**Background**

Contractors, councils and estate owners cut banks, ditches and rough ground that are too steep to work from a seat. They want a remote-controlled tracked lawn mower with a dozer blade, so that one machine cuts the grass and levels molehills, ruts and loose soil. We sell from a dealer catalogue, in the middle of the price range: buyers compare prices, but expect years of service and ready spares.

**Goals**

- Cut at least 650 mm wide, at any height from 30 to 130 mm, set from the transmitter.
- Work on slopes of 25° up, down and across.
- Travel at 3 km/h or more.
- Mow for 1.5 hours without refilling or recharging.
- Push with 2,200 N at the dozer's edge, and lift 30 kg of loose soil.
- Obey the transmitter from 100 m.
- Stop the blades within 5 s of the command. Lost signal must stop travel and blades.

**Constraints**

- 300 machines a year.
- At most 1,700 mm long with the dozer in any position, 1,300 mm wide and 700 mm high, for small trailers and low branches.
- At most 350 kg.
- Any electrical system is 24 V, to suit dealers' chargers.
- Outdoor use in rain, dust, wet clippings and thrown stones. The safety tests of ISO 5395 apply as far as they fit this kind of machine.
- Dealers must be able to change wearing parts with hand tools.
- We have machining, sheet-metal work, welding, painting, printing of plastics and assembly in house. Outside suppliers offer castings, forgings, mouldings, springs, rubber goods, electronics and standard drive parts.

**Design reasoning**

**What the slope and the soil ask**

1. **Loads.** My mass budget is 270 kg. Adding up the pieces gives about 302 kg, so I size travel for 302. On 25° the weight pulls back with 302 × 9.81 × sin 25° = 1,250 N. Rolling drag, taken as a tenth of the load on the ground, adds 270 N. The track's cords run 75.5 mm from the sprocket's axis, so each side needs 1,520 × 0.0755 / 2 = 57 N m. The dozer's 2,200 N, with 300 N of drag on level ground, asks 94 N m a side, for short pushes.

**Energy within 350 kg**

2. **A petrol engine cuts, and electric motors drive the tracks.** A 9.2 kW engine turns the blades by belt and charges a 24 V battery through an alternator. Doing the same work from batteries takes 9.2 × 1.5 = 13.8 kWh, some 106 kg of lithium cells at 130 Wh/kg. Engine, alternator and fuel weigh about 42 kg, so the battery machine would come to about 366 kg. The tank holds 6.8 litres.

**A cutter between the tracks**

3. **The deck hangs under the frame.** A deck ahead of the tracks would add its 655 mm to the 1,100 mm body: 1,755 mm before any dozer. Between the tracks, the deck is 756 mm wide and passes the frame's posts with 5 mm a side.

4. **Two staggered blades.** One 650 mm blade on the engine's 3,600 rpm would have a tip speed of 123 m/s, and would need a reduction. Two 372 mm blades run 1:1 at 71 m/s. Their axes lie 356 mm apart across the machine and 155 mm along it. The cuts overlap by about 21 mm, yet the swept circles stay 5 mm apart, so a slipping belt can't bring the blades together.

5. **The engine rides on the deck.** With the engine on the frame, the belt would have to follow 130 mm of deck travel over a centre distance of 181 mm: 20° out of its plane at each end, even if it ran level at mid-travel. On the deck all pulleys stay level. The price is that the lift carries about 84 kg (estimate).

6. **A clutch with a brake.** An electromagnetic clutch on the crankshaft holds 60 N m against the engine's peak of 29. Without current, springs brake the blades with 5 N m, so a broken lead is safe. The clutch hangs through a hole in the deck, over a dished hatch. With the jockey's spring unhooked, the lead unplugged, and hatch and crank bolt off, it drops out. Once the pulley guards are off and the alternator is slackened too, both belts can be changed.

**Lifting the deck level**

7. **Four bell cranks form a parallelogram.** The 170 mm arms swing 22.5° either side of level, so the blades move from 150 to 20 mm. Two actuators push on 130 mm levers: 84 × 9.81 × 170 / 130 / 2 = 540 N each, of 1,500 N. They use 99.5 mm of their 100 mm stroke.

**Track drives in 120 mm**

8. **Upright motors on worm gearboxes.** Only 120 mm lie between the frame side and the drive plate. A motor in line with the sprocket is 168 mm long without its gearbox. So a 94 mm wide worm gearbox lies there, with its motor standing behind the sprocket. At 25:1 it gives 120 rpm and 60 N m rated, 130 peak. On a 25° slope each spring brake must hold 1,250 × 0.0755 / 2 / 25 = 1.9 N m at the motor; its torque isn't specified yet.

9. **A bearing right behind the sprocket.** At peak torque the track pulls 130 / 0.0755 = 1.7 kN. With 1 kN of preload in each run, the shaft carries 3.7 kN. A 6206 bearing in an aluminium carrier sits 30 mm from the sprocket's middle, which leaves 3,700 × 22.5 / 1,530 = 54 MPa of bending at the 25 mm step. Torque adds 42 MPa of shear; fatigue at this notch is still to be worked out.

10. **Running gear.** Four aluminium rollers a side straddle the track's guide horns. A cast iron idler slides forward on an M12 screw to tighten the track.

**Holding the dozer against the tracks**

11. **The arms turn on brackets at the frame's sides and are held by self-locking actuators.** At the lowest position the edge is 337 mm under the pivot, and each actuator pulls on a 56.4 mm lever: 2,200 × 337 / 56.4 / 2 = 6,600 N. The chosen size drives 8,000 N and holds 10,000. A 1,500 N actuator, as on the deck, would lift the soil but not hold the push. The 1,140 mm plate covers both tracks.

**Frame, guard and controls**

12. **Two 8 mm side plates carry everything.** They take the cranks' pivots and the dozer's threads. Box-section sills and posts reach out to the roller beams. Two rolled arches stand 23 mm higher than the engine's highest point. The side guards' noses end 90 mm above the ground and clear the foot of a 25° bank by about 10 mm; at 45 mm they would touch a ramp steeper than about 15°.

13. **Batteries and controls lie in a covered rear bay.** The stop button releases the contactor, ignition, fuel valve and clutch, so the track brakes and the blade brake fall in. The receiver's two aerials lie outside, because the bay is steel.

**Making, at 300 a year**

- Frame, deck, dozer, cranks and brackets: laser-cut plate, bent where needed, then welded and powder coated. No tooling, but bends need room for the die. Pivot bores are reamed after welding.
- Sills, posts and deck tubes: sawn tube. Arches: rolled tube laid in notched legs.
- Shafts, pins, axles, pulleys and hubs: turned, with milled or broached keyways.
- Rollers, spindle housings and bearing carriers: turned aluminium.
- Idlers: sand-cast ductile iron, then turned.
- Hatch: spun. Curtain and rear flap: die-cut rubber.
- Bought: engine, clutch, alternator, gearmotors, actuators, tracks, belts, bearings, batteries, controllers and radio.

**Assembly and service**

1. Weld the frame in a jig and coat it. Fit the cranks, actuators and side guards.
2. Fit rollers, bearing carriers, gearmotors, shafts, sprockets and idlers.
3. Build the deck on a bench with engine, clutch, belts and blades. Lower the frame over it and pin it at four hangers.
4. Fit electrics, hoods and tank. Leads and fuel hose hang with slack for the deck's travel.
5. Bolt on the dozer with three screws a side. Lever on the tracks with the idlers run back, then tighten them.

**Check against the brief**

The changes called for below are still missing from the model that follows, and it can't be released without them.

- Cutting width: met, about 730 mm. Height: met, 20 to 150 mm.
- Slope: missed where a 25° bank has a sharp foot, which the raised blade can't clear. Drive: not shown, as 57 N m of 60 rated rests on an estimated mass and drag; both must be measured, or stronger gearmotors fitted. Sideways the machine is stable, as its centre of mass would have to lie over 1 m high to tip it at 25°. Endways, its place has to be worked out against tracks that bear from 345 mm ahead of the crankshaft to 323 mm behind. Grip, turning and the engine's oil supply at that angle: to be tested.
- Speed: met, 3.4 km/h.
- Running time: about 1.5 h at full power and an assumed 4.4 litres an hour (350 g/kWh), with nothing to spare; to be tested, together with the batteries' charge.
- Dozer push: the motors' peak torque and the actuators reach it when both arms share it evenly. The tracks need a grip of at least 2,200 / (302 × 9.81) = 0.74; to be tested. A push wholly on one corner could ask 13,000 N or more of one actuator, over its 10,000 N hold, so there the need is missed. A stiff cross tube must join the two arms, and the controls must keep both actuators at one length, so that they share a corner push too: locked, the shorter one would take most of it. The tube's size has to be worked out, with position sensors and separate relays for the actuators, and the load on each actuator tested; the tube adds weight and must clear the bumper and the lamp.
- Soil: met. 30 kg at the edge asks about 660 N of each actuator, plus the blade's own weight.
- Radio at 100 m: to be tested.
- Blade stop: 0.031 kg m² × 377 / 5 = 2.3 s, plus the coil's release. The inertia is an estimate; to be tested. Stop on lost signal: to be tested.
- Size: met, 1,485 mm long with the dozer raised, 1,140 wide, 593 high.
- Mass: about 302 kg by estimate, over my budget but under 350; to be weighed.
- 24 V: met. ISO 5395 tests: to be done, with one that feet can't reach the cutter past the side guards' noses. Rain and dust: to be tested, once the bare control board is covered and the sealing of gearmotors and actuators specified. Hand-tool service: met for belts and blades; missed for the dozer's edge, which needs a screwed-on strip; pressed bearings need spares ready fitted to their wheels, housings and shafts. Years of service: a life in hours has to be set and tested. Price: not costed.

I accept these weak spots, except the first two:

- The raised blade clears about 20°, so loading needs long ramps, and the sharp foot of a steeper bank can catch it. For 25° banks it must lift some 9° higher through a longer stroke, as a shorter lever would use up the actuators' force. That takes about 70 mm of stroke instead of 55, and rear pins about 30 mm further back, where the side guards' flanges and the leads are in the way; the brackets for it have to be worked out.
- The alternator gives 1,960 W, less than both motors draw at full load, so long climbs drain the batteries. Whether their 480 Wh lasts 1.5 h on banks has to be worked out, and a larger alternator fitted if not.
- The deck doesn't float over bumps, and the engine has no rubber mounts.
- The dozer takes 28 s for its full stroke, and shades the lamp.

design.py (build123d, millimetres) builds the pieces and their assembly, and ends with product, the parts list, where each made piece names the folder of its shop programs. Its other words: bodies: what moves as one, the first standing still; joins: how the copies of a body hold; joints: a tree, each at 0 in the pose drawn; stops: copies that meet at the end of a range; loops: pins that close a linkage; couples: gears, screws, belts and cables; springs: their two ends; cables: drawn only; order: each copy with the way it comes from, and how far; show: about six seconds of the product at work; digs: goes into the ground; yearly: how many are made in a year; spec: the ratings, loads, sizes and flows of such a product; drives: what moves each axis; tools: tool points with their payload. Part 1 of 5:

FILE: design.py
"""Remote-controlled tracked mower with a dozer blade. x runs to the rear, -y is the left side, the crankshaft stands over the origin."""
import math

from build123d import *


SIDES = (-1, 1)  # left, right; also front, rear
CLEAR = {3: 3.4, 4: 4.5, 5: 5.5, 6: 6.6, 8: 9, 10: 11, 12: 13.5}  # clearance holes for metric screws
ROLLER_THREAD, IDLER_THREAD, SHAFT_THREAD, SPINDLE_THREAD, BED_THREAD, FOOT_BAR_THREAD = (10, 22), (12, 21), (8, 22), (8, 18), (10, 19), (8, 18)  # blind holes: metric size and depth
EDGE_BREAK = 0.3  # on the cut edges of sheets that are too large to tumble
UP = (Align.CENTER, Align.CENTER, Align.MIN)
DOWN = (Align.CENTER, Align.CENTER, Align.MAX)

# Guard: two rolled arches in notched legs, two round cross tubes, two bumpers
GUARD_X, GUARD_Y = 550, 460
RAIL_D, RAIL_W, RAIL_WALL, BUMPER_WALL = 40, 30, 2, 3
CORNER_Z, ARCH_RISE, BUMPER_Z = 508, 85, 239
LEG_L = CORNER_Z - BUMPER_Z - 2
ARCH_R = (GUARD_X**2 + ARCH_RISE**2) / (2 * ARCH_RISE)
ARCH_ANGLE = math.degrees(math.asin(GUARD_X / ARCH_R))
NOTCH_GAP = 0.25  # a rolled tube can't be sawn to a mitre, so it lies in a flat notch of the leg
CROSS_D, CROSS_X, CROSS_Z = 30, 291, 551
RAIL_GAP = 2 * (GUARD_Y - RAIL_W)
VENT = 5

# Frame
FRAME_Y, FRAME_T, FRAME_LOW, FRAME_TOP = 275, 8, 215, 338
FRAME_OUT = FRAME_Y + FRAME_T
FRAME_X, NOSE_X, NOSE_TOP = 501, GUARD_X - RAIL_D, 282
WALL_T, END_T, BAY_X = 5, 6, 304
FLOOR_T, FLOOR_Z, DRAIN_X, DRAIN_Y = 4, 225, 485, 100
SILL_W, SILL_H, SILL_WALL, SILL_X, SILL_TOP = 100, 40, 3, 295, 317
POST_L, POST_W, POST_WALL, POST_LOW = 80, 30, 3, 100
POST_X, POST_Y = SILL_X - POST_L / 2, FRAME_OUT + SILL_W + POST_W / 2
POST_OUT = POST_Y + POST_W / 2
PAD_W, PAD_H, PAD_WALL = 20, 50, 3
SEAT_T, SEAT_W = 10, 84
DRIVE_PLATE_T, DRIVE_PLATE_R, GUSSET_T = 10, 68, 5
BEAM_TIE_W, BEAM_TIE_T = 40, 4
LOOM_Y, LOOM_Z, LOOM_HOLE = 215, 300, 50
CABLE_TIE_XS, CABLE_TIE_Z = (-190, -20, 140), 327
WELD_NUT, WELD_HOLE = (6, 11, 5), 8  # DIN 929 M6 and the hole for its collar

# Hoods
HOOD_T, HOOD_TOP, HOOD_RIDGE, HOOD_EAVE, HOOD_LOW, HOOD_LIP = 2, 491, 424, 462, 312, 24
HOOD_SIDE_T, HOOD_Y = 3, FRAME_Y - 1  # room for weld and coat between the frame sides
HOOD_SCREW_Y, HOOD_SCREW_Z = 200, 327
FRONT_TAB_SCREWS, REAR_TAB_SCREWS = [(317, HOOD_SCREW_Z)], [(327, 319), (327, 289)]  # from the middle of the frame, and height
LEAD_X, LEAD_Z, LEAD_HOLE = 342, 362, 22
STOP_X, BUTTON_X, BUTTON_Y, PANEL_HOLE = 345, 373, 65, 22.3

# Running gear
TRACK_Y, TRACK_W, LINKS = 487, 130, 36
TREAD_H, CARCASS, CORD = 13, 15, 5.5
HORN_IN, HORN_OUT, HORN_H = 13, 23, 18
POCKET_L, POCKET_W, POCKET_D = 34, 22, 11
ROLLER_R, ROLLER_W, WAIST_R, WAIST_W = 48, 92, 27, 50
ROLLER_Z = TREAD_H + CARCASS + ROLLER_R
BEAM_X, BEAM_W, BEAM_T, BEAM_TOP, BEAM_LOW = -11, 108, 4, 164, 66
BEAM_FOOT, BEAM_HEAD, BEAM_NOTCH, IDLER_NOTCH = 346, 300, 269, 252  # half lengths, and the cut-back at the front
BEAM_IN = BEAM_W - 2 * BEAM_T
ROLLER_XS = [BEAM_X + x for x in (-334, -93, 93, 334)]
SPACER_XS = [BEAM_X + x for x in (-262, -164, 164, 262)]
SPACER_D = 16
AXLE_D, COLLAR_D, COLLAR_T, FIT_GAP = 20, 28, 4, 0.3  # axles and spacers go in with this gap at each end, which their screws close
WHEEL_BEARING, BEARING_SHOULDER = (20, 47, 14), 41  # 6204
PRESS, PRESS_IN_ALLOY = 0.02, 0.038  # a seat is so much smaller than its bearing; in aluminium (P7, with C3 bearings) it still grips up to 80 C
JOURNAL_OVER, JOURNAL_UNDER = 0.01, 0.02  # a pressed journal (k5) is so much larger, a standing axle (g6) so much smaller
SLIP = 0.02  # a bore that slides on a bearing or a spigot (H7) is so much larger
IDLER_HOLES, IDLER_HOLE, IDLER_HOLE_R = 8, 25, 52
IDLER_X, IDLER_Z, IDLER_R, IDLER_RIM, IDLER_HUB_D, IDLER_HUB_W = -377, 196, 75, 22, 62, 56
FORK_IN, FORK_T, FORK_H, FORK_L = IDLER_HUB_W + 2 * COLLAR_T, 8, 40, 79
SLIDER, SLIDER_L, TENSION_TRAVEL = 30, 118, 40
SLIDER_X = IDLER_X + FORK_L + FORK_T
SLEEVE, SLEEVE_WALL, SLEEVE_L = 40, 4.5, 126
SLEEVE_X = SLIDER_X + TENSION_TRAVEL
FOOT_T = IDLER_Z - SLEEVE / 2 - BEAM_TOP
SLEEVE_NUT_L, TENSION_SCREW_L = 17, 100
SPROCKET_X, SPROCKET_Z, SPROCKET_R, TEETH, TOOTH_H, SPROCKET_T = 376, 206, 70, 8, 10, 15
HUB_D, HUB_L, HUB_Y, HUB_FLANGE_D, HUB_FLANGE_T, HUB_PCD = 44, 40, 465, 80, 12, 62
SPROCKET_BEARING, BEARING_CORNER, HUB_BOSS_D = (30, 62, 16), 1, 39  # 6206, right behind the hub, whose boss clamps its inner ring
SPROCKET_BEARING_Y = HUB_Y - SPROCKET_BEARING[2]
CARRIER_D, CARRIER_L, CARRIER_FLANGE_D, CARRIER_FLANGE_T, CARRIER_PILOT_D = 74, 53, 124, 10, 76  # holds that bearing out from the drive plate
HUB_SEAT = TRACK_Y - SPROCKET_T / 2 - HUB_Y
SHAFT_D, SHAFT_COLLAR_D, SHAFT_FILLET, KEY_L, END_WASHER_T = 25, 35, 1.5, 32, 5  # DIN 6885 keys 8 x 7
TRACK_WHEELS = [(SPROCKET_X, SPROCKET_Z, SPROCKET_R), (IDLER_X, IDLER_Z, IDLER_R), (ROLLER_XS[0], ROLLER_Z, ROLLER_R), (ROLLER_XS[-1], ROLLER_Z, ROLLER_R)]

# Gearmotors
GEARBOX_W, WORM_OFFSET, GEARBOX_PCD, SPIGOT_D, SPIGOT_H, RATIO = 94, 80, 100, 70, 4, 25
GEARBOX_Y = POST_OUT - DRIVE_PLATE_T - GEARBOX_W / 2
SHAFT_COLLAR_L = SPROCKET_BEARING_Y - GEARBOX_Y - GEARBOX_W / 2
SHAFT_HUB = SHAFT_COLLAR_L + SPROCKET_BEARING[2]
SHAFT_KEYS = (-GEARBOX_W / 2, SHAFT_HUB + HUB_L / 2)
MOTOR_D, MOTOR_FOOT, MOTOR_GLAND, MOTOR_HEAD, MOTOR_TOP = 118, 92, 186, 232, 260  # heights over the sprocket's axis

# Deck lift: parallel bell cranks
PIVOT_Z, FRONT_PIVOT_X, REAR_PIVOT_X, SWING = 262, -415, -60, 45
ARM, PUSH_LEVER, TIE_LEVER, CRANK_W, CRANK_T, CRANK_GAP = 170, 130, 160, 36, 5, 22
LINK_Y = 249
ARM_DX, ARM_DZ = ARM * math.cos(math.radians(SWING / 2)), ARM * math.sin(math.radians(SWING / 2))
LEVER = (-math.sin(math.radians(SWING / 2)), math.cos(math.radians(SWING / 2)))
HANGER_XS, HANGER_Z = [FRONT_PIVOT_X + ARM_DX, REAR_PIVOT_X + ARM_DX], PIVOT_Z + ARM_DZ
TIE_XS, TIE_Z = [x + TIE_LEVER * LEVER[0] for x in (FRONT_PIVOT_X, REAR_PIVOT_X)], PIVOT_Z + TIE_LEVER * LEVER[1]
PUSH_X, PUSH_Z = REAR_PIVOT_X + PUSH_LEVER * LEVER[0], PIVOT_Z + PUSH_LEVER * LEVER[1]
PIVOT_D, PIVOT_L, BUSH_D, PIVOT_TUBE_D, PIVOT_TUBE_WALL, END_PLAY = 16, 50, 18, 25, 4, 0.6
PIVOT_HUB_L, LIFT_TUBE_L = PIVOT_L - 2 - 2 * END_PLAY, 2 * FRAME_Y - 2 - 2 * END_PLAY
LIFT_AXLE_L, BUSH_SEAT, CLIP_GROOVE = 2 * FRAME_OUT - 1, 14, 1.1
LIFT_AXLE_D = PIVOT_D - 0.08  # ground, with room for its zinc and play in the composite bushes
HANGER_T, HANGER_R, HANGER_HEEL = 15, 17, 22
HANGER_BUSH_D, HANGER_BUSH_L, HANGER_FLANGE_D, HANGER_FLANGE_T = 16, 10, 22, 3  # ISO 2795
PIN_D, PIN_HOLE, PIN_GRIP, SHORT_GRIP, PIN_PLAY = 9.96, 10.1, CRANK_GAP + 2 * CRANK_T, 22, 0.8
CLEVIS_PAD_T = FRAME_Y - LINK_Y - PIN_GRIP / 2
CLEVIS_LEG, CLEVIS_WALL, CLEVIS_L, CLEVIS_PIN, CLEVIS_TOP = 32, 5, 105, 20, 14
LIFT_SHUT, LIFT_STROKE = 205, 100
LIFT_UNIT = {"rod": 20, "tube": 32, "motor": 36, "motor length": 62, "gearbox": 28, "tail": 16, "eye": 20}  # an actuator of the 1500 N size
LIFT_EYE_X = PUSH_X + LIFT_SHUT + LIFT_STROKE
LIFT_USED = -2 * PUSH_LEVER * LEVER[0]
ROD_END_L, BALL_D, BALL_W, TIE_ROD_L = 43, 19.05, 14, 300

# Deck and cutter
DECK_TOP, DECK_T, DECK_Y, DECK_FRONT, DECK_REAR, SKIRT_LOW, LIP_LOW = 200, 3, 378, -420, 235, 140, 166
TUBE_W, TUBE_H, TUBE_WALL, TUBE_XS, SPUR_L = 40, 30, 3, (-303, 105), 110  # the deck's cross tubes and spurs, which carry the engine to the hangers
TUBE_L, TUBE_TOP = 2 * LINK_Y - HANGER_T, DECK_TOP + TUBE_H
HATCH_D, HATCH_T, HATCH_PCD, HATCH_RIM_D = 142, 2, 196, 216  # the clutch hangs through the deck here, and comes out this way for changing the belts
HATCH_DEPTH, HATCH_FLOOR_D, HATCH_MOUTH_D, HATCH_DRAIN = 19, 144, 172, 24  # the dish under the clutch
SPINDLES = [(-185, -178), (-30, 178)]  # curtain and flap hang further from the blades' tips than they are long
BLADE_Z, BLADE_L, BLADE_W, BLADE_T, BLADE_SCREWS, BLADE_PILOT = 150, 372, 64, 4, 42, 16
EDGE_L, EDGE_ANGLE, WING_L, WING_W, WING_ANGLE, WING_ROOT, BLADE_WAIST = 75, 30, 80, 20, 30, 10, 46
SPINDLE_BEARING = (25, 52, 15)  # 6205
SPINDLE_FLANGE_D, SPINDLE_FLANGE_T, PULLEY_BORE = 60, 10, 20
HOUSING_Z, HOUSING_L, HOUSING_D, HOUSING_FLANGE_D, HOUSING_FLANGE_T, HOUSING_PCD = 166, 44, 66, 108, 14, 86
PULLEY_Z, PULLEY_HUB, PULLEY_W, PULLEY_WASHER_T = HOUSING_Z + HOUSING_L, 18, 22, 3
SPINDLE_KEY = PULLEY_Z + PULLEY_HUB / 2 - 0.5 - BLADE_Z - BLADE_T
A_BELT, B_BELT, GROOVE_ANGLE = (11, 8, 3.3, 12), (14, 11, 3.5, 14.5), 34  # ISO 4183: datum width, the belt's height, rim over the datum line, the groove's depth
PULLEY_PITCH, CHARGE_PITCH, ALTERNATOR_PITCH, BLADE_BELT_Z, CHARGE_BELT_Z = 125, 95, 71, 225, 249
JOCKEY_PIVOT, JOCKEY_ARM, JOCKEY_ANGLE, JOCKEY_SWING = (-258, -60), 145, 6, 8  # on the belt's slack side; pushed back, it gives the belt 30 mm
JOCKEY_D, STUD_D, STUD_END, JOCKEY_ARM_Z, JOCKEY_ARM_T, JOCKEY_ARM_W = 90, 28, 3.5, 248, 6, 36
JOCKEY_ELBOW, FINGER_L, FINGER_W, HOOK_HOLE, SPRING_ANGLE = 180, 45, 16, 5, 143
SPRING_D, SPRING_WIRE, SPRING_COILS, SPRING_FREE, SPRING_L = 25, 3.5, 31, 148, 218  # 350 N, which keeps 170 N in the slack run
LUG_T, LUG_W, LUG_BACK = 4, 30, 24
SPRING_Z, CIRCLIP_GROOVE = JOCKEY_ARM_Z + JOCKEY_ARM_T / 2, (19, 1.3)  # DIN 471 20 x 1.2
BED_Z, BED_T, BED_Y, BED_REAR = 272, 6, 166, 286
BED_POSTS, BED_POST_D = [(TUBE_XS[1], -140), (TUBE_XS[1], 140), (-8, -140), (-190, 95)], 25
ENGINE_PCD, CRANKSHAFT_D, CRANKSHAFT_L, CRANK_KEY, CRANK_KEY_L = 203, 25.4, 80, 6.35, 56  # 1 x 3-5/32 inch shaft, 1/4 inch key
ENGINE_PULLEY_Z, ENGINE_PULLEY_W, ENGINE_PULLEY_BOSS = BLADE_BELT_Z + PULLEY_W / 2, 23, 4
CRANK_END, CRANK_SHOULDER = BED_Z - CRANKSHAFT_L, ENGINE_PULLEY_Z + ENGINE_PULLEY_W
CRANK_KEY_Z = (CRANK_END + CRANK_SHOULDER) / 2
CLUTCH_D, CLUTCH_H, CLUTCH_HUB_D, CLUTCH_HUB_L, CLUTCH_FACE_D, CLUTCH_FACE, ARMATURE_T = 136, 55, 40, 45, 120, 30, 5  # heights under the top of its hub
CLUTCH_LUG_W, CLUTCH_LUG_H, CLUTCH_LUG_R, CLUTCH_LUG_PLAY = 16, 20, 79, 1  # the torque lug, loose in a notch of the deck
CLUTCH_LEAD = (40, -130)  # its lead's grommet in the engine bed
ALTERNATOR_X, ALTERNATOR_EARS, ALTERNATOR_IN, ALTERNATOR_OUT = 202, 85, 19, 25  # it slides in to fit the belt, and out to take it up
COVER_X, COVER_Y, COVER_TOP, COVER_LIP, COVER_SCREW_XS, COVER_SCREW_Y = 138, 142, 484, 70, (160, 260), 156
COVER_LOOM, COVER_HOLE = (232, 410), 40
GUARD_TOP, GUARD_T, GUARD_R, GUARD_WALL, GUARD_FOOT, GUARD_SCREW_R, GUARD_BACKS = 242, 2, 74, 76, 22, 87, (240, 90)  # pulley guards
CURTAIN_T, CURTAIN_Y, CURTAIN_SCREW_Z, CURTAIN_PITCH, STRIP_T, STRIP_H = 4, 368, 178, 172, 3, 22
CURTAIN_SPACER_D, CURTAIN_SQUEEZED, SLIT_PITCH = 12, 3.4, 61
CHUTE_Y, FLAP_Y, FLAP_SCREW_Z, FLAP_PITCH = 264, 270, 215, 160  # the rear discharge and its rubber flap
SOLENOID_AT = (182, -119)

# Engine, over its mounting face
SHROUD_LOW, SHROUD_TOP, SHROUD_REAR, SHROUD_NOSE, FAN_R, RING_R = 155, 277, 122, -268, 90, 104
SHROUD_FLANK = [(30, 116), (-60, 110), (-160, 94), (SHROUD_NOSE, 68)]  # x, half width
SHROUD_CREST = [(-95, SHROUD_TOP), (-160, 269), (-215, 249), (-250, 218), (SHROUD_NOSE, SHROUD_LOW)]  # x, height
FILTER_AT, FILTER_WAY, BARB_D, HOSE_BORE, HOSE_D, HOSE_L = (175, -166, 492), (0.92, -0.3, -0.23), 7.6, 7, 11, 72

# Tank
TANK_X, TANK_IN, TANK_OUT, TANK_Z, TANK_TOP, TANK_T, TANK_FLOOR_T = 250, 294, 454, SILL_TOP + SEAT_T, 424, 2, 3
TANK_SHOULDER, TANK_BACK_R, TANK_FOOT_X, TANK_FOOT = 52, 18, 291, (334, 432)
TANK_SCREW_X, TANK_SCREW_YS = 272, (350, 402)
NECK_X, NECK_Y, NECK_D, NECK_H, NECK_PLAIN = 12, 372, 45, 22, 10
OUTLET_Z, OUTLET_HOLE, HOSE_Y, PICKUP_WEIGHT_X = 390, 12, TANK_IN - 10, 150  # in the middle of the inner wall

# Side guards
CHEEK_T, CHEEK_REAR, CHEEK_FLANGE, CHEEK_LOW, CHEEK_TOP = 4, -324, 26, 208, 335
CHEEK_OUT = FRAME_OUT + CHEEK_T
CHEEK_NOSE = [(-506, CHEEK_TOP), (-506, 232), (-534, 165), (-532, 90), (-486, 90), (-436, CHEEK_LOW)]  # clears the foot of a 25 degree bank
CHEEK_SCREW, FOOT_BARS, FOOT_BAR_D = (-342, 282), [(-507, 197), (-518, 151)], 16
LASHING_AT, LASHING_HOLE = (-483, 184), 20

# Dozer
DOZER_X, DOZER_Z, DOZER_Y, DOZER_T, DOZER_R = -530, 320, 570, 4, 750
DOZER_EDGE, DOZER_SLOPE, DOZER_CURL, DOZER_LEG, DOZER_HEEL, DOZER_LIP = (-889, 96), 40.5, 28, 210, 38, 30
BRACKET_T, BRACKET_SCREWS = 8, [(-342, 315), (-415, 306), (-484, 301)]
BRACKET_OUT = CHEEK_OUT + BRACKET_T
DOZER_ARM_Y, DOZER_ARM_T, DOZER_HUB_L = BRACKET_OUT + PIN_GRIP / 2, 10, PIN_GRIP - 2 - 2 * END_PLAY
DOZER_CHEEK_T = PIVOT_L - BRACKET_T - PIN_GRIP
RAM_UNIT = {"rod": 25, "tube": 38, "motor": 46, "motor length": 92, "gearbox": 45, "tail": 18, "eye": 28}  # an actuator of the 8000 N size, which holds the tracks' push
RAM_PIN_X, RAM_PIN_Z, RAM_EYE_X, RAM_EYE_Z = -607, 401, -352, 392  # as far apart as that actuator needs
RAM_SHUT, RAM_STROKE = 225, 55  # shut, it lifts the heel over a 20 degree ramp
RAM_CLEVIS_L = 76  # leaves room for a driver at the bracket's rear screw
RAM_OUT = math.hypot(RAM_EYE_X - RAM_PIN_X, RAM_PIN_Z - RAM_EYE_Z) - RAM_SHUT
RAM_TILT = math.degrees(math.atan2(RAM_PIN_Z - RAM_EYE_Z, RAM_EYE_X - RAM_PIN_X))
LAMP_Z, LAMP_Y, LAMP_SCREW_Y, LAMP_SCREW_Z = 308, 135, 152, 296

# Electrics in the rear bay
BATTERY, RAIL_BAR, RAIL_BAR_L = (77, 181, 167), 8, 300  # 12 V 20 Ah blocks
FOAM_T, FOAM_SQUEEZED, FOAM_L, END_FOAM_L = 6, 4, 350, 120  # strips that take up the blocks' tolerance
BATTERY_X, POLE_X, POLE_Y = BAY_X + WALL_T + FOAM_SQUEEZED + BATTERY[0] / 2, 24, 72
STRAP_W, STRAP_X, STRAP_T, STRAP_SCREW_Y = 25, 342, 3, 202
CONTROLLER_X, CONTROLLER_Y, CONTROLLER_SCREWS = 445, 190, 144
BOARD_X, BOARD_L, BOARD_W, BOARD_T, BOARD_EDGE, STANDOFF_H = 444, 150, 90, 1.6, 4.5, 10
SOCKETS = {"supply": (-24, -65), "power": (18, -65), "lamp button": (2, 65), "stop": (21, 65), "lamp": (-20, 65), "left lift": (-38, -37), "right lift": (-27, -37), "left dozer": (-38, -1),
           "right dozer": (-27, -1), "engine": (-38, 24), "contactor": (-38, 50), "receiver": (37, 42), "left controller": (37, -22), "right controller": (37, 22)}  # on the board
RECEIVER_Y, RECEIVER_SCREWS = 94, 62  # receiver right, fuse holder left
SWITCHGEAR_X, SWITCHGEAR_Y, SWITCHGEAR_SCREWS = 354, 243, 64  # engine fuse left, contactor right
BREAKER_Z, BREAKER_WINDOW = 296, (31, 21)  # its lever stands out of the end plate, between bumper and hood
ANTENNA_D, ANTENNA_L, ANTENNA_OFF, ANTENNA_FOOT_D = 12, 110, 33, 20  # a dipole outside the steel bay, a quarter wave behind the hood and inside the bumper's line
ANTENNA_STUD, ANTENNA_STUD_L, ANTENNA_FLAT, ANTENNA_PLAY = 10, 14, 4.5, 0.25  # M10, with a flat that keeps it upright
SMA_D, SMA_L = 6.35, 7  # its RP-SMA socket, 1/4-36


def place(x, y, z, axis=(0, 0, 1), across=None):
    """Puts a piece's z along axis."""
    return Plane(origin=(x, y, z), x_dir=across, z_dir=axis).location


def outward(side, x, y, z):
    """On that side of the machine, y from its middle, the piece's z pointing out."""
    return place(x, side * y, z, (0, side, 0), (1, 0, 0))


def inward(side, x, y, z):
    return place(x, side * y, z, (0, -side, 0), (1, 0, 0))


def polar(r, angle, x=0, y=0):
    return x + r * math.cos(math.radians(angle)), y + r * math.sin(math.radians(angle))


def square(pcd, x=0, y=0):
    """Four holes on a pitch circle."""
    return [polar(pcd / 2, angle, x, y) for angle in (45, 135, 225, 315)]


def bent(points, t, radii):
    """Section of a bent sheet: points run from corner to corner of one face, the metal lies on their left; radii are inside."""
    corners = [Vector(p) for p in points]
    ways = [(b - a).normalized() for a, b in zip(corners, corners[1:])]
    radii = radii if isinstance(radii, list) else [radii] * len(corners)
    left = lambda way: Vector(-way.Y, way.X)
    faces = []
    for depth in (0, t):
        here, edges = corners[0] + left(ways[0]) * depth, []
        for corner, a, b, r in zip(corners[1:], ways, ways[1:], radii):
            turn = math.atan2(a.cross(b).Z, a.dot(b))
            reach = (r + t if turn > 0 else r) * math.tan(abs(turn) / 2)
            start, end = corner - a * reach + left(a) * depth, corner + b * reach + left(b) * depth
            edges += [Edge.make_line(here, start), Edge.make_tangent_arc(start, a, end)]
            here = end
        faces += edges + [Edge.make_line(here, corners[-1] + left(ways[-1]) * depth)]
    ends = [Edge.make_line(p, p + left(way) * t) for p, way in ((corners[0], ways[0]), (corners[-1], ways[-1]))]
    return Face(Wire.combine(faces + ends)[0])


def cut_edges(sheet, t):
    """The edges along a sheet's outline, on both its faces: not those of its holes, those across its thickness, or where a bend begins."""
    normals = {}
    for face in sheet.faces():
        for edge in face.outer_wire().edges():
            normals.setdefault(edge, []).append(face.normal_at(edge @ 0.5))
    return [edge for edge, sides in normals.items() if sides[0].dot(sides[-1]) < 0.9 and abs(edge.length - t) > 0.01]


def runs(wheels, offset=0):
    """The straight runs of a band that goes anticlockwise round wheels (x, y, r); a negative r presses on its back."""
    found = []
    for (xa, ya, ra), (xb, yb, rb) in zip(wheels, wheels[1:] + wheels[:1]):
        normal = math.degrees(math.atan2(yb - ya, xb - xa) - math.acos((ra - rb) / math.hypot(xb - xa, yb - ya)))
        found.append((Vector(polar(ra + offset, normal, xa, ya)), Vector(polar(rb + offset, normal, xb, yb)), normal))
    return found


def band(wheels, offset=0):
    straight, edges = runs(wheels, offset), []
    for (a, b, _), (c, _, _) in zip(straight, straight[1:] + straight[:1]):
        edges += [Edge.make_line(a, b), Edge.make_tangent_arc(b, b - a, c)]
    return Wire(edges)


def box_section(w, h, wall):
    with BuildSketch() as section:
        RectangleRounded(w, h, wall + 1)
        RectangleRounded(w - 2 * wall, h - 2 * wall, 1, mode=Mode.SUBTRACT)
    return section.sketch


def half_section(*points):
    """The (r, z) outline of a round piece, to be revolved about z."""
    with BuildSketch(Plane.XZ) as section:
        Polygon(*points, align=None)
    return section.sketch


def groove(belt, pitch, z):
    """The (r, z) points of a belt's groove, from its lower to its upper rim."""
    datum, _, back, depth = belt
    slope = math.tan(math.radians(GROOVE_ANGLE / 2))
    rim, top, floor = pitch / 2 + back, datum / 2 + back * slope, datum / 2 - (depth - back) * slope
    return [(rim, z - top), (rim - depth, z - floor), (rim - depth, z + floor), (rim, z + top)]


TOOTH_PHASE = runs(TRACK_WHEELS)[0][2]
JOCKEY_X, JOCKEY_Y = polar(JOCKEY_ARM, JOCKEY_ANGLE, *JOCKEY_PIVOT)
SPRING_HOOK = polar(FINGER_L, SPRING_ANGLE, *polar(JOCKEY_ELBOW, JOCKEY_ANGLE, *JOCKEY_PIVOT))
SPRING_ANCHOR = polar(SPRING_L, SPRING_ANGLE, *SPRING_HOOK)
BLADE_WHEELS = [(0, 0, PULLEY_PITCH / 2), (*SPINDLES[1], PULLEY_PITCH / 2), (*SPINDLES[0], PULLEY_PITCH / 2), (JOCKEY_X, JOCKEY_Y, -JOCKEY_D / 2 - B_BELT[2])]
CHARGE_WHEELS = [(0, 0, CHARGE_PITCH / 2), (ALTERNATOR_X, 0, ALTERNATOR_PITCH / 2)]
DOZER_KNEE = polar(DOZER_LEG, DOZER_SLOPE, *DOZER_EDGE)
DOZER_TOP = polar(DOZER_LEG, DOZER_SLOPE + DOZER_CURL, *DOZER_KNEE)
DOZER_CENTRE = polar(DOZER_R / math.cos(math.radians(DOZER_CURL / 2)), DOZER_SLOPE + DOZER_CURL / 2 + 90, *DOZER_KNEE)
HOOD_LINE = [(FRAME_X + HOOD_T, HOOD_LOW), (FRAME_X + HOOD_T, HOOD_EAVE), (HOOD_RIDGE, HOOD_TOP), (BAY_X, HOOD_TOP)]
TANK_LINE = [(-TANK_IN, TANK_Z + TANK_FLOOR_T), (-TANK_IN, TANK_TOP), (-TANK_OUT, TANK_TOP), (-TANK_OUT, TANK_Z + TANK_FLOOR_T)]
BOARD_HOLES = [(a * (BOARD_W / 2 - BOARD_EDGE), b * (BOARD_L / 2 - BOARD_EDGE)) for a in SIDES for b in SIDES]
CONTROLLER_HOLES = [(CONTROLLER_X, s * CONTROLLER_Y + e * CONTROLLER_SCREWS / 2) for s in SIDES for e in SIDES]
SWITCHGEAR_HOLES = [(SWITCHGEAR_X + e * SWITCHGEAR_SCREWS / 2, s * SWITCHGEAR_Y) for s in SIDES for e in SIDES]
RECEIVER_HOLES = [(BOARD_X + e * RECEIVER_SCREWS / 2, s * RECEIVER_Y) for s in SIDES for e in SIDES]
GUARD_HOLES = [polar(GUARD_SCREW_R, back + 60 * e, x, y) for back, (x, y) in zip(GUARD_BACKS, SPINDLES) for e in SIDES]
HATCH_HOLES = square(HATCH_PCD)
COVER_HOLES = [(x, s * COVER_SCREW_Y) for s in SIDES for x in COVER_SCREW_XS]
SOLENOID_HOLES = [(SOLENOID_AT[0] + e * 27, SOLENOID_AT[1]) for e in SIDES]
CURTAIN_YS = [k * CURTAIN_PITCH for k in range(-2, 3)]
FLAP_YS = [(k + 0.5) * FLAP_PITCH for k in range(-2, 2)]
TAB_SCREWS = [*[(-x, z) for x, z in FRONT_TAB_SCREWS], *REAR_TAB_SCREWS]
BREAKER_HOLES = [(s * SWITCHGEAR_SCREWS / 2, BREAKER_Z) for s in SIDES]


# ---------------------------------------------------------------- guard

def make_arch():
    """Its crown is the origin."""
    with BuildPart() as arch:
        with BuildSketch(Plane.YZ.shift_origin((0, 0, -RAIL_D / 2))):
            add(box_section(RAIL_W, RAIL_D, RAIL_WALL))
        revolve(axis=Axis((0, 0, -ARCH_R), (0, 1, 0)), revolution_arc=ARCH_ANGLE)
        mirror(about=Plane.YZ)
    return arch.part


def make_leg():
    """Foot on z = 0. The arch lies in its notch, and its outer wall, at +x, closes the arch's end."""
    with BuildPart() as leg:
        extrude(box_section(RAIL_D, RAIL_W, RAIL_WALL), amount=LEG_L)
        with Locations(Pos(RAIL_D / 2, 0, CORNER_Z - BUMPER_Z) * Rot(0, ARCH_ANGLE, 0)):
            Box(2 * RAIL_D, 2 * RAIL_W, 2 * (RAIL_D + NOTCH_GAP), align=(Align.MAX, Align.CENTER, Align.CENTER), mode=Mode.SUBTRACT)
    return leg.part


def make_cross_tube():
    with BuildPart() as tube:
        with BuildSketch(Plane.XZ):
            Circle(CROSS_D / 2)
            Circle(CROSS_D / 2 - RAIL_WALL, mode=Mode.SUBTRACT)
        extrude(amount=RAIL_GAP / 2, both=True)
        Cylinder(VENT / 2, CROSS_D, align=DOWN, mode=Mode.SUBTRACT)
    return tube.part


def make_bumper():
    with BuildPart() as bumper:
        with BuildSketch(Plane.XZ):
            add(box_section(RAIL_D, RAIL_D, BUMPER_WALL))
        extrude(amount=RAIL_GAP / 2, both=True)
        Cylinder(VENT / 2, RAIL_D, align=DOWN, mode=Mode.SUBTRACT)
    return bumper.part


# ---------------------------------------------------------------- frame

def make_frame_side(edge_break=EDGE_BREAK):
    half = [(NOSE_X, FRAME_LOW), (NOSE_X, NOSE_TOP), (FRAME_X, NOSE_TOP), (FRAME_X, FRAME_TOP)]
    with BuildPart() as side:
        with BuildSketch(Plane.XZ):
            Polygon(*half, *[(-x, z) for x, z in half[::-1]], align=None)
            with Locations((FRONT_PIVOT_X, PIVOT_Z)):
                Circle(PIVOT_D / 2 + 0.1, mode=Mode.SUBTRACT)
            with Locations((REAR_PIVOT_X, PIVOT_Z)):
                Circle(12.2 / 2, mode=Mode.SUBTRACT)
            with Locations(*TAB_SCREWS, *[(x, CABLE_TIE_Z) for x in CABLE_TIE_XS]):
                Circle(CLEAR[6] / 2, mode=Mode.SUBTRACT)
            with Locations(CHEEK_SCREW, *BRACKET_SCREWS):
                Circle(8 / 2, mode=Mode.SUBTRACT)  # M8
            with Locations((70, 244), (200, 244), (-170, 244), (-290, 244)):
                SlotOverall(90, 26, mode=Mode.SUBTRACT)  # drains and airs the deck's top
        extrude(amount=FRAME_T / 2, both=True)
        if edge_break:
            chamfer(cut_edges(side.part, FRAME_T), edge_break)
    return side.part


def make_end_plate(lamp=False, edge_break=EDGE_BREAK):
    with BuildPart() as plate:
        with BuildSketch(Plane.YZ):
            with Locations((0, (FRAME_LOW + FRAME_TOP) / 2)):
                Rectangle(2 * FRAME_Y, FRAME_TOP - FRAME_LOW)
            with Locations(*[(s * HOOD_SCREW_Y, HOOD_SCREW_Z) for s in SIDES], *[(s * LAMP_SCREW_Y, LAMP_SCREW_Z) for s in SIDES if lamp]):
                Circle(6 / 2, mode=Mode.SUBTRACT)  # M6
            if lamp:
                with Locations((0, LAMP_SCREW_Z)):
                    Circle(LEAD_HOLE / 2, mode=Mode.SUBTRACT)
            else:
                with Locations((0, BREAKER_Z)):
                    RectangleRounded(*BREAKER_WINDOW, 2, mode=Mode.SUBTRACT)  # shut by the breaker
                with Locations(*BREAKER_HOLES):
                    Circle(4 / 2, mode=Mode.SUBTRACT)  # M4
                with Locations((RECEIVER_Y, BREAKER_Z)):
                    Circle(ANTENNA_STUD / 2 + ANTENNA_PLAY, mode=Mode.SUBTRACT)  # the antenna's hole, with a flat
                    with Locations((0, ANTENNA_FLAT + ANTENNA_PLAY)):
                        Rectangle(ANTENNA_STUD, ANTENNA_STUD, align=(Align.CENTER, Align.MIN))
        extrude(amount=END_T / 2, both=True)
        if edge_break:
            chamfer(cut_edges(plate.part, END_T), edge_break)
    return plate.part


def make_front_plate(edge_break=EDGE_BREAK):
    return make_end_plate(lamp=True, edge_break=edge_break)


def make_bulkhead(edge_break=EDGE_BREAK):
    with BuildPart() as plate:
        with BuildSketch(Plane.YZ):
            with Locations((0, (FRAME_LOW + FRAME_TOP) / 2)):
                Rectangle(2 * FRAME_Y, FRAME_TOP - FRAME_LOW)
            with Locations(*[(s * LOOM_Y, LOOM_Z) for s in SIDES]):
                Circle(LOOM_HOLE / 2, mode=Mode.SUBTRACT)
        extrude(amount=WALL_T / 2, both=True)
        if edge_break:
            chamfer(cut_edges(plate.part, WALL_T), edge_break)
    return plate.part


def make_bay_floor():
    with BuildPart() as floor:
        with BuildSketch():
            with Locations((BAY_X + WALL_T, 0)):
                Rectangle(FRAME_X - END_T - BAY_X - WALL_T, 2 * FRAME_Y, align=(Align.MIN, Align.CENTER))
            with Locations(*[(x, s * y) for x, y in ((STRAP_X, STRAP_SCREW_Y), (DRAIN_X, DRAIN_Y)) for s in SIDES]):
                Circle(WELD_HOLE / 2, mode=Mode.SUBTRACT)
            with Locations(*CONTROLLER_HOLES, *SWITCHGEAR_HOLES):
                Circle(4 / 2, mode=Mode.SUBTRACT)  # M4
            with Locations(*[(BOARD_X + x, y) for x, y in BOARD_HOLES], *RECEIVER_HOLES):
                Circle(3 / 2, mode=Mode.SUBTRACT)  # M3
        extrude(amount=-FLOOR_T)
    return floor.part


def make_sill():
    with BuildPart() as sill:
        with BuildSketch(Plane.YZ):
            add(box_section(SILL_W, SILL_H, SILL_WALL))
        extrude(amount=SILL_X, both=True)
    return sill.part


def make_sill_cap():
    """A gusset across the sill's end, from the frame side at y = 0 to the post; the hole vents and drains the sill."""
    with BuildPart() as cap:
        with BuildSketch(Plane.YZ):
            with Locations((0, FRAME_LOW)):
                Rectangle(POST_OUT - DRIVE_PLATE_T - FRAME_OUT, SILL_TOP - SILL_WALL / 2 - FRAME_LOW, align=(Align.MIN, Align.MIN))
            with Locations((SILL_W / 2, SILL_TOP - SILL_H + SILL_WALL + VENT / 2)):
                Circle(VENT / 2, mode=Mode.SUBTRACT)
        extrude(amount=GUSSET_T / 2, both=True)
    return cap.part


def make_post(width=POST_W):
    with BuildPart() as post:
        extrude(box_section(POST_L, width, POST_WALL), amount=SILL_TOP - POST_LOW)
    return post.part


def make_rear_post():
    """The drive plate lies on its whole outer face."""
    return make_post(POST_W - DRIVE_PLATE_T)


def make_beam_tie():
    """Flat bar from the drive plate, at y = 0, across the beam's top."""
    with BuildPart() as tie:
        Box(BEAM_TIE_W, TRACK_Y + BEAM_W / 2 - 2 * BEAM_T - POST_OUT, BEAM_TIE_T, align=(Align.CENTER, Align.MIN, Align.MIN))
    return tie.part


def make_beam_pad():
    with BuildPart() as pad:
        extrude(box_section(POST_L - 10, PAD_W, PAD_WALL), amount=PAD_H)
    return pad.part


def make_tank_seat():
    """Caps a post and carries the tank; the post's outer face is at y = 0."""
    with BuildPart() as seat:
        with BuildSketch():
            RectangleRounded(POST_L - 4, SEAT_W, 4, align=(Align.CENTER, Align.MIN))
            with Locations(*[(e * (TANK_SCREW_X - POST_X), POST_OUT - y) for e in SIDES for y in TANK_SCREW_YS]):
                Circle(8 / 2, mode=Mode.SUBTRACT)  # M8
        extrude(amount=SEAT_T)
    return seat.part


def make_drive_plate():
    """Carries a gearmotor about the origin; it laps the rear post from the tank's seat down to the beam."""
    back, front, top, low = SILL_X - SPROCKET_X, SILL_X - POST_L - SPROCKET_X, SILL_TOP - SPROCKET_Z, POST_LOW - SPROCKET_Z
    with BuildPart() as plate:
        with BuildSketch(Plane.XZ):
            Circle(DRIVE_PLATE_R)
            Polygon((0, DRIVE_PLATE_R), (back, DRIVE_PLATE_R), (back, top), (front, top), (front, low + 75), (front - 20, low + 40), (front - 20, low), (back, low), (0, -DRIVE_PLATE_R), align=None)
            Circle(CARRIER_PILOT_D / 2 + 0.2, mode=Mode.SUBTRACT)
            with Locations(*square(GEARBOX_PCD)):
                Circle(CLEAR[8] / 2, mode=Mode.SUBTRACT)
        extrude(amount=DRIVE_PLATE_T / 2, both=True)
    return plate.part


def make_beam(edge_break=EDGE_BREAK):
    """An inverted channel, its middle at x = y = 0."""
    shoulder = BEAM_TOP - 2 * BEAM_T - 2
    half = [(BEAM_FOOT, BEAM_LOW), (BEAM_FOOT, ROLLER_Z + 8), (BEAM_HEAD, shoulder)]
    with BuildPart() as beam:
        with BuildSketch(Plane.YZ):
            add(bent([(BEAM_W / 2, BEAM_LOW), (BEAM_W / 2, BEAM_TOP), (-BEAM_W / 2, BEAM_TOP), (-BEAM_W / 2, BEAM_LOW)], BEAM_T, BEAM_T))
        extrude(amount=BEAM_FOOT, both=True)
        with BuildSketch(Plane.XZ):
            Polygon(*half, (BEAM_HEAD, BEAM_TOP + 1), (-BEAM_NOTCH, BEAM_TOP + 1), (-BEAM_NOTCH, shoulder), *[(-x, z) for x, z in half[::-1]], align=None)
            with Locations(*[(x - BEAM_X, ROLLER_Z) for x in ROLLER_XS + SPACER_XS]):
                Circle(CLEAR[10] / 2, mode=Mode.SUBTRACT)
        extrude(amount=BEAM_W, both=True, mode=Mode.INTERSECT)
        with Locations((-BEAM_NOTCH, 0, BEAM_TOP)):
            Box(2 * (BEAM_NOTCH - IDLER_NOTCH), IDLER_RIM + 8, 4 * BEAM_T, mode=Mode.SUBTRACT)  # room for the slackened idler
        if edge_break:
            chamfer(cut_edges(beam.part, BEAM_T), edge_break)
    return beam.part


def make_sleeve_foot():
    """Under the sleeve, with a square and a pointed toe on each side."""
    half = [(0, 46), (38, 46), (38, 24), (68, 24), (88, 46), (108, 24), (SLEEVE_L - 8, 24)]
    with BuildPart() as foot:
        with BuildSketch():
            Polygon(*[(x, -y) for x, y in half], *half[::-1], align=None)
        extrude(amount=FOOT_T)
    return foot.part


def make_sleeve():
    with BuildPart() as sleeve:
        extrude(box_section(SLEEVE, SLEEVE, SLEEVE_WALL), amount=SLEEVE_L)
    return sleeve.part


def make_sleeve_nut():
    with BuildPart() as nut:
        revolve(half_section((6, 0), (19.5, 0), (19.5, 4), (12, 4), (12, SLEEVE_NUT_L - 1), (11, SLEEVE_NUT_L), (6, SLEEVE_NUT_L)))  # M12
    return nut.part


def make_clevis(length=CLEVIS_L):
    """A length of channel, its back on y = 0; the pin lies along x, on z = 0."""
    with BuildPart() as clevis:
        with BuildSketch(Plane.XY.offset(CLEVIS_TOP)):
            Rectangle(PIN_GRIP, CLEVIS_LEG, align=(Align.CENTER, Align.MIN))
            with Locations((0, CLEVIS_WALL)):
                Rectangle(PIN_GRIP - 2 * CLEVIS_WALL, CLEVIS_LEG, align=(Align.CENTER, Align.MIN), mode=Mode.SUBTRACT)
        extrude(amount=-length)
        with Locations(place(0, CLEVIS_PIN, 0, (1, 0, 0))):
            Hole(PIN_HOLE / 2)
    return clevis.part


def make_dozer_clevis():
    return make_clevis(RAM_CLEVIS_L)


def make_clevis_pad():
    with BuildPart() as pad:
        with BuildSketch(Plane.XZ):
            RectangleRounded(50, 50, 4)
        extrude(amount=CLEVIS_PAD_T / 2, both=True)
    return pad.part


# ---------------------------------------------------------------- hoods, side guards, tank

def make_hood(inner_low, edge_break, holes=()):
    """Drawn as at the rear."""
    with BuildPart() as hood:
        with BuildSketch(Plane.XZ):
            add(bent([*HOOD_LINE, (BAY_X, inner_low)], HOOD_T, HOOD_T))
        extrude(amount=HOOD_Y, both=True)
        if edge_break:
            chamfer(cut_edges(hood.part, HOOD_T), edge_break)
        with Locations(*[place(FRAME_X, s * HOOD_SCREW_Y, HOOD_SCREW_Z, (1, 0, 0)) for s in SIDES]):
            Cylinder(CLEAR[6] / 2, 4 * HOOD_T, mode=Mode.SUBTRACT)
        for x, y in holes:
            with Locations((x, y, HOOD_TOP)):
                Cylinder(PANEL_HOLE / 2, 4 * HOOD_T, mode=Mode.SUBTRACT)
    return hood.part


def make_front_hood(edge_break=EDGE_BREAK):
    return make_hood(HOOD_TOP - HOOD_LIP, edge_break)


def make_rear_hood(edge_break=EDGE_BREAK):
    return make_hood(FRAME_TOP, edge_break, [(STOP_X, 0), (BUTTON_X, -BUTTON_Y), (BUTTON_X, BUTTON_Y)])


def make_hood_side(screws=REAR_TAB_SCREWS, lead=False):
    """Fills the hood's end; its tab reaches down inside the frame."""
    pitch = math.atan2(HOOD_TOP - HOOD_EAVE, FRAME_X + HOOD_T - HOOD_RIDGE)
    ridge = (HOOD_RIDGE - HOOD_T * math.tan(pitch / 2), HOOD_TOP - HOOD_T)
    eave = (FRAME_X, ridge[1] - (FRAME_X - ridge[0]) * math.tan(pitch))
    near, tab, low, far, step = BAY_X + WALL_T + 1, screws[-1][0] + 12, screws[-1][1] - 15, FRAME_X - END_T - 1, FRAME_TOP + 1
    with BuildPart() as side:
        with BuildSketch(Plane.XZ) as outline:
            Polygon((near, low), (tab, low), (tab, FRAME_TOP - 8), (far, FRAME_TOP - 8), (far, step), (FRAME_X, step), eave, ridge, (BAY_X + HOOD_T, ridge[1]), (BAY_X + HOOD_T, step), (near, step), align=None)
            fillet(outline.vertices().filter_by(lambda v: v.Y > step + 1), HOOD_T)
            chamfer(outline.vertices().group_by(Axis.Y)[0], 4)  # leads it in
            with Locations(*screws):
                Circle(WELD_HOLE / 2, mode=Mode.SUBTRACT)
            if lead:
                with Locations((LEAD_X, LEAD_Z)):
                    Circle(LEAD_HOLE / 2, mode=Mode.SUBTRACT)
        extrude(amount=HOOD_SIDE_T / 2, both=True)
    return side.part


def make_front_hood_side():
    return make_hood_side(FRONT_TAB_SCREWS, lead=True)

def make_side_guard(side):
    """Its inner face lies on y = 0."""
    with BuildPart() as guard:
        with BuildSketch():
            add(bent([(-540, CHEEK_T), (CHEEK_REAR - CHEEK_T, CHEEK_T), (CHEEK_REAR - CHEEK_T, CHEEK_FLANGE)][::-1], CHEEK_T, CHEEK_T))
        extrude(amount=CHEEK_TOP + 1, dir=(0, 0, 1))
        with BuildSketch(Plane.XZ) as outline:
            Polygon((CHEEK_REAR + 1, CHEEK_LOW), (CHEEK_REAR + 1, CHEEK_TOP), *CHEEK_NOSE, align=None)
            fillet(outline.vertices().filter_by(lambda v: v.X < CHEEK_REAR), 10)
            with Locations(CHEEK_SCREW, *BRACKET_SCREWS, *FOOT_BARS):
                Circle(CLEAR[8] / 2, mode=Mode.SUBTRACT)
            with Locations(LASHING_AT):
                Circle(LASHING_HOLE / 2, mode=Mode.SUBTRACT)
        extrude(amount=2 * CHEEK_FLANGE, both=True, mode=Mode.INTERSECT)
        if side < 0:
            mirror(about=Plane.XZ, mode=Mode.REPLACE)
    return guard.part


def make_left_side_guard():
    return make_side_guard(-1)


def make_right_side_guard():
    return make_side_guard(1)


def make_tapped_bar(d, length, thread, depth, lead=0):
    with BuildPart() as bar:
        Cylinder(d / 2, length)
        if lead:
            chamfer(bar.edges().filter_by(GeomType.CIRCLE), lead)
        with Locations(place(0, 0, length / 2), place(0, 0, -length / 2, (0, 0, -1))):
            Cylinder(thread / 2, depth, align=DOWN, mode=Mode.SUBTRACT)
    return bar.part


def make_foot_bar():
    """Keeps feet from the deck and ties the side guards together."""
    return make_tapped_bar(FOOT_BAR_D, 2 * FRAME_OUT, *FOOT_BAR_THREAD)


def make_tank_shell(edge_break=EDGE_BREAK):
    with BuildPart() as shell:
        with BuildSketch(Plane.YZ):
            add(bent(TANK_LINE, TANK_T, [TANK_BACK_R, TANK_SHOULDER]))
        extrude(amount=TANK_X, both=True)
        if edge_break:
            chamfer([edge for edge in cut_edges(shell.part, TANK_T) if abs(edge.center().X) > TANK_X - 1], edge_break)  # its long edges lie in the seams
        with Locations((NECK_X, -NECK_Y, TANK_TOP)):
            Cylinder(NECK_D / 2 - 3, 4 * TANK_T, mode=Mode.SUBTRACT)
        with Locations(inward(-1, 0, TANK_IN, OUTLET_Z)):
            Cylinder(OUTLET_HOLE / 2, 4 * TANK_T, mode=Mode.SUBTRACT)  # the pick-up's rubber bush
    return shell.part


def make_tank_end():
    with BuildPart() as end:
        with BuildSketch(Plane.YZ) as outline:
            with Locations((-TANK_OUT + TANK_T, TANK_Z + TANK_FLOOR_T)):
                Rectangle(TANK_OUT - TANK_IN - 2 * TANK_T, TANK_TOP - TANK_T - TANK_Z - TANK_FLOOR_T, align=(Align.MIN, Align.MIN))
            shoulder, back = outline.vertices().group_by(Axis.Y)[-1].sort_by(Axis.X)
            fillet(shoulder, TANK_SHOULDER)
            fillet(outline.vertices().sort_by_distance(back)[0], TANK_BACK_R)
        extrude(amount=TANK_T / 2, both=True)
    return end.part


def make_tank_floor(edge_break=EDGE_BREAK):
    """Runs out at both ends as the tank's feet."""
    with BuildPart() as floor:
        with BuildSketch():
            with Locations((0, -(TANK_IN + TANK_OUT) / 2)):
                Rectangle(2 * TANK_X, TANK_OUT - TANK_IN)
            with Locations((0, -sum(TANK_FOOT) / 2)):
                RectangleRounded(2 * TANK_FOOT_X, TANK_FOOT[1] - TANK_FOOT[0], 4)
            with Locations(*[(e * TANK_SCREW_X, -y) for e in SIDES for y in TANK_SCREW_YS]):
                Circle(CLEAR[8] / 2, mode=Mode.SUBTRACT)
        extrude(amount=TANK_FLOOR_T)
        if edge_break:
            chamfer(cut_edges(floor.part, TANK_FLOOR_T), edge_break)
    return floor.part


def make_tank_neck():
    bore = NECK_D / 2 - 3
    with BuildPart() as neck:
        revolve(half_section((bore, 0), (NECK_D / 2 - 1.5, 0), (NECK_D / 2 - 1.5, NECK_PLAIN), (NECK_D / 2, NECK_PLAIN), (NECK_D / 2, NECK_H - 1), (NECK_D / 2 - 1, NECK_H), (bore, NECK_H)))  # M45 x 2
    return neck.part


# ---------------------------------------------------------------- running gear

def bearing_bore(half, bearing, through, press=PRESS):
    """(r, z) points down a bore with a bearing seat and a lead-in at each end."""
    seat, floor = (bearing[1] - press) / 2, half - bearing[2]
    upper = [(seat + 0.5, half), (seat, half - 0.5), (seat, floor), (through / 2, floor)]
    return upper + [(r, -z) for r, z in upper[::-1]]


def make_roller():
    """A spool: its two treads run outside the track's guide horns."""
    half = ROLLER_W / 2
    upper = [(WAIST_R, WAIST_W / 2), (ROLLER_R, WAIST_W / 2), (ROLLER_R, half - 2), (ROLLER_R - 2, half)]
    with BuildPart() as roller:
        revolve(half_section(*[(r, -z) for r, z in upper[::-1]], *upper, *bearing_bore(half, WHEEL_BEARING, BEARING_SHOULDER, PRESS_IN_ALLOY)))
    return roller.part


def make_axle(between, thread, depth):
    """Slides through its bearings and stands between two cheeks; its collar is at -z, and at +z it ends inside the loose collar."""
    low, high, seat, journal = FIT_GAP - between / 2, between / 2 - 2 * FIT_GAP, COLLAR_T - between / 2, (AXLE_D - JOURNAL_UNDER) / 2
    with BuildPart() as axle:
        revolve(half_section((0, low), (COLLAR_D / 2 - 1, low), (COLLAR_D / 2, low + 1), (COLLAR_D / 2, seat), (journal, seat), (journal, high - 1), (journal - 0.5, high), (0, high)))
        with Locations(place(0, 0, high), place(0, 0, low, (0, 0, -1))):
            Cylinder(thread / 2, depth, align=DOWN, mode=Mode.SUBTRACT)
    return axle.part


def make_roller_axle():
    return make_axle(BEAM_IN, *ROLLER_THREAD)


def make_idler_axle():
    return make_axle(FORK_IN, *IDLER_THREAD)


def make_ring(bore, outside, width):
    with BuildPart() as ring:
        Cylinder(outside / 2, width, align=UP)
        Hole(bore / 2)
    return ring.part


def make_axle_collar():
    with BuildPart() as collar:
        add(make_ring(AXLE_D + 0.2, COLLAR_D, COLLAR_T - FIT_GAP))
        chamfer(collar.edges().group_by(Axis.Z)[-1].sort_by(SortBy.RADIUS)[-1], 1)
    return collar.part


def make_bearing_tube(wheel):
    """Between a wheel's inner rings, so that the axle's screws clamp them and not the balls."""
    return make_ring(AXLE_D + 1, AXLE_D + 5, wheel - 2 * WHEEL_BEARING[2])


def make_roller_tube():
    return make_bearing_tube(ROLLER_W)


def make_idler_tube():
    return make_bearing_tube(IDLER_HUB_W)


def make_beam_spacer():
    return make_tapped_bar(SPACER_D, BEAM_IN - 2 * FIT_GAP, *ROLLER_THREAD, lead=1)


def make_idler():
    half = IDLER_HUB_W / 2
    upper = [(IDLER_R, IDLER_RIM / 2 - 2), (IDLER_R - 2, IDLER_RIM / 2), (IDLER_HUB_D / 2 + 2, IDLER_RIM / 2), (IDLER_HUB_D / 2, IDLER_RIM / 2 + 2), (IDLER_HUB_D / 2, half - 1), (IDLER_HUB_D / 2 - 1, half)]
    with BuildPart() as idler:
        revolve(half_section(*[(r, -z) for r, z in upper[::-1]], *upper, *bearing_bore(half, WHEEL_BEARING, BEARING_SHOULDER)))
        with PolarLocations(IDLER_HOLE_R, IDLER_HOLES):
            Hole(IDLER_HOLE / 2)
    return idler.part


def make_fork_cheek():
    with BuildPart() as cheek:
        with BuildSketch(Plane.XZ):
            Circle(FORK_H / 2)
            Rectangle(FORK_L, FORK_H, align=(Align.MIN, Align.CENTER))
            Circle(CLEAR[12] / 2, mode=Mode.SUBTRACT)
        extrude(amount=FORK_T / 2, both=True)
    return cheek.part


def make_fork_bridge():
    with BuildPart() as bridge:
        with BuildSketch(Plane.YZ):
            Rectangle(FORK_IN + 2 * FORK_T, FORK_H)
        extrude(amount=FORK_T)
    return bridge.part


def make_slider():
    with BuildPart() as slider:
        Box(SLIDER, SLIDER, SLIDER_L, align=UP)
        fillet(slider.edges().filter_by(Axis.Z), 2)
    return slider.part


def make_sprocket():
    with BuildPart() as sprocket:
        with BuildSketch() as outline:
            Circle(SPROCKET_R)
            with PolarLocations(SPROCKET_R, TEETH):
                Polygon((-3, -14), (TOOTH_H, -5.5), (TOOTH_H, 5.5), (-3, 14), align=None)
            fillet(outline.vertices(), 4)
            Circle(HUB_D / 2 + 0.15, mode=Mode.SUBTRACT)
            with Locations(*square(HUB_PCD)):
                Circle(CLEAR[8] / 2, mode=Mode.SUBTRACT)
        extrude(amount=SPROCKET_T / 2, both=True)
    return sprocket.part


def hub_keyway(bore, width, depth, low, high):
    """A broached keyway on the +x side of a bore."""
    with BuildPart() as keyway:
        with Locations((0, 0, low)):
            Box(bore / 2 + depth, width, high - low, align=(Align.MIN, Align.CENTER, Align.MIN))
    return keyway.part


def key_seat(shaft, width, depth, length, z):
    """A milled seat for a round-ended key on the +x side of a shaft."""
    with BuildPart() as seat:
        with BuildSketch(Plane.YZ.offset(shaft / 2 - depth)):
            with Locations((0, z)):
                SlotOverall(length, width, rotation=90)
        extrude(amount=2 * depth)
    return seat.part


def make_sprocket_hub():
    bore, flange, lead = SHAFT_D / 2, HUB_SEAT - HUB_FLANGE_T, SHAFT_FILLET + 0.5
    with BuildPart() as hub:
        revolve(half_section((bore + lead, 0), (HUB_BOSS_D / 2 - 0.5, 0), (HUB_BOSS_D / 2, 0.5), (HUB_BOSS_D / 2, flange), (HUB_FLANGE_D / 2, flange), (HUB_FLANGE_D / 2, HUB_SEAT),
                             (HUB_D / 2, HUB_SEAT), (HUB_D / 2, HUB_L - 1), (HUB_D / 2 - 1, HUB_L), (bore, HUB_L), (bore, lead)))
        with Locations(*square(HUB_PCD)):
            Hole(8 / 2)  # M8
        add(hub_keyway(SHAFT_D, 8, 3.3, 0, HUB_L), mode=Mode.SUBTRACT)
    return hub.part
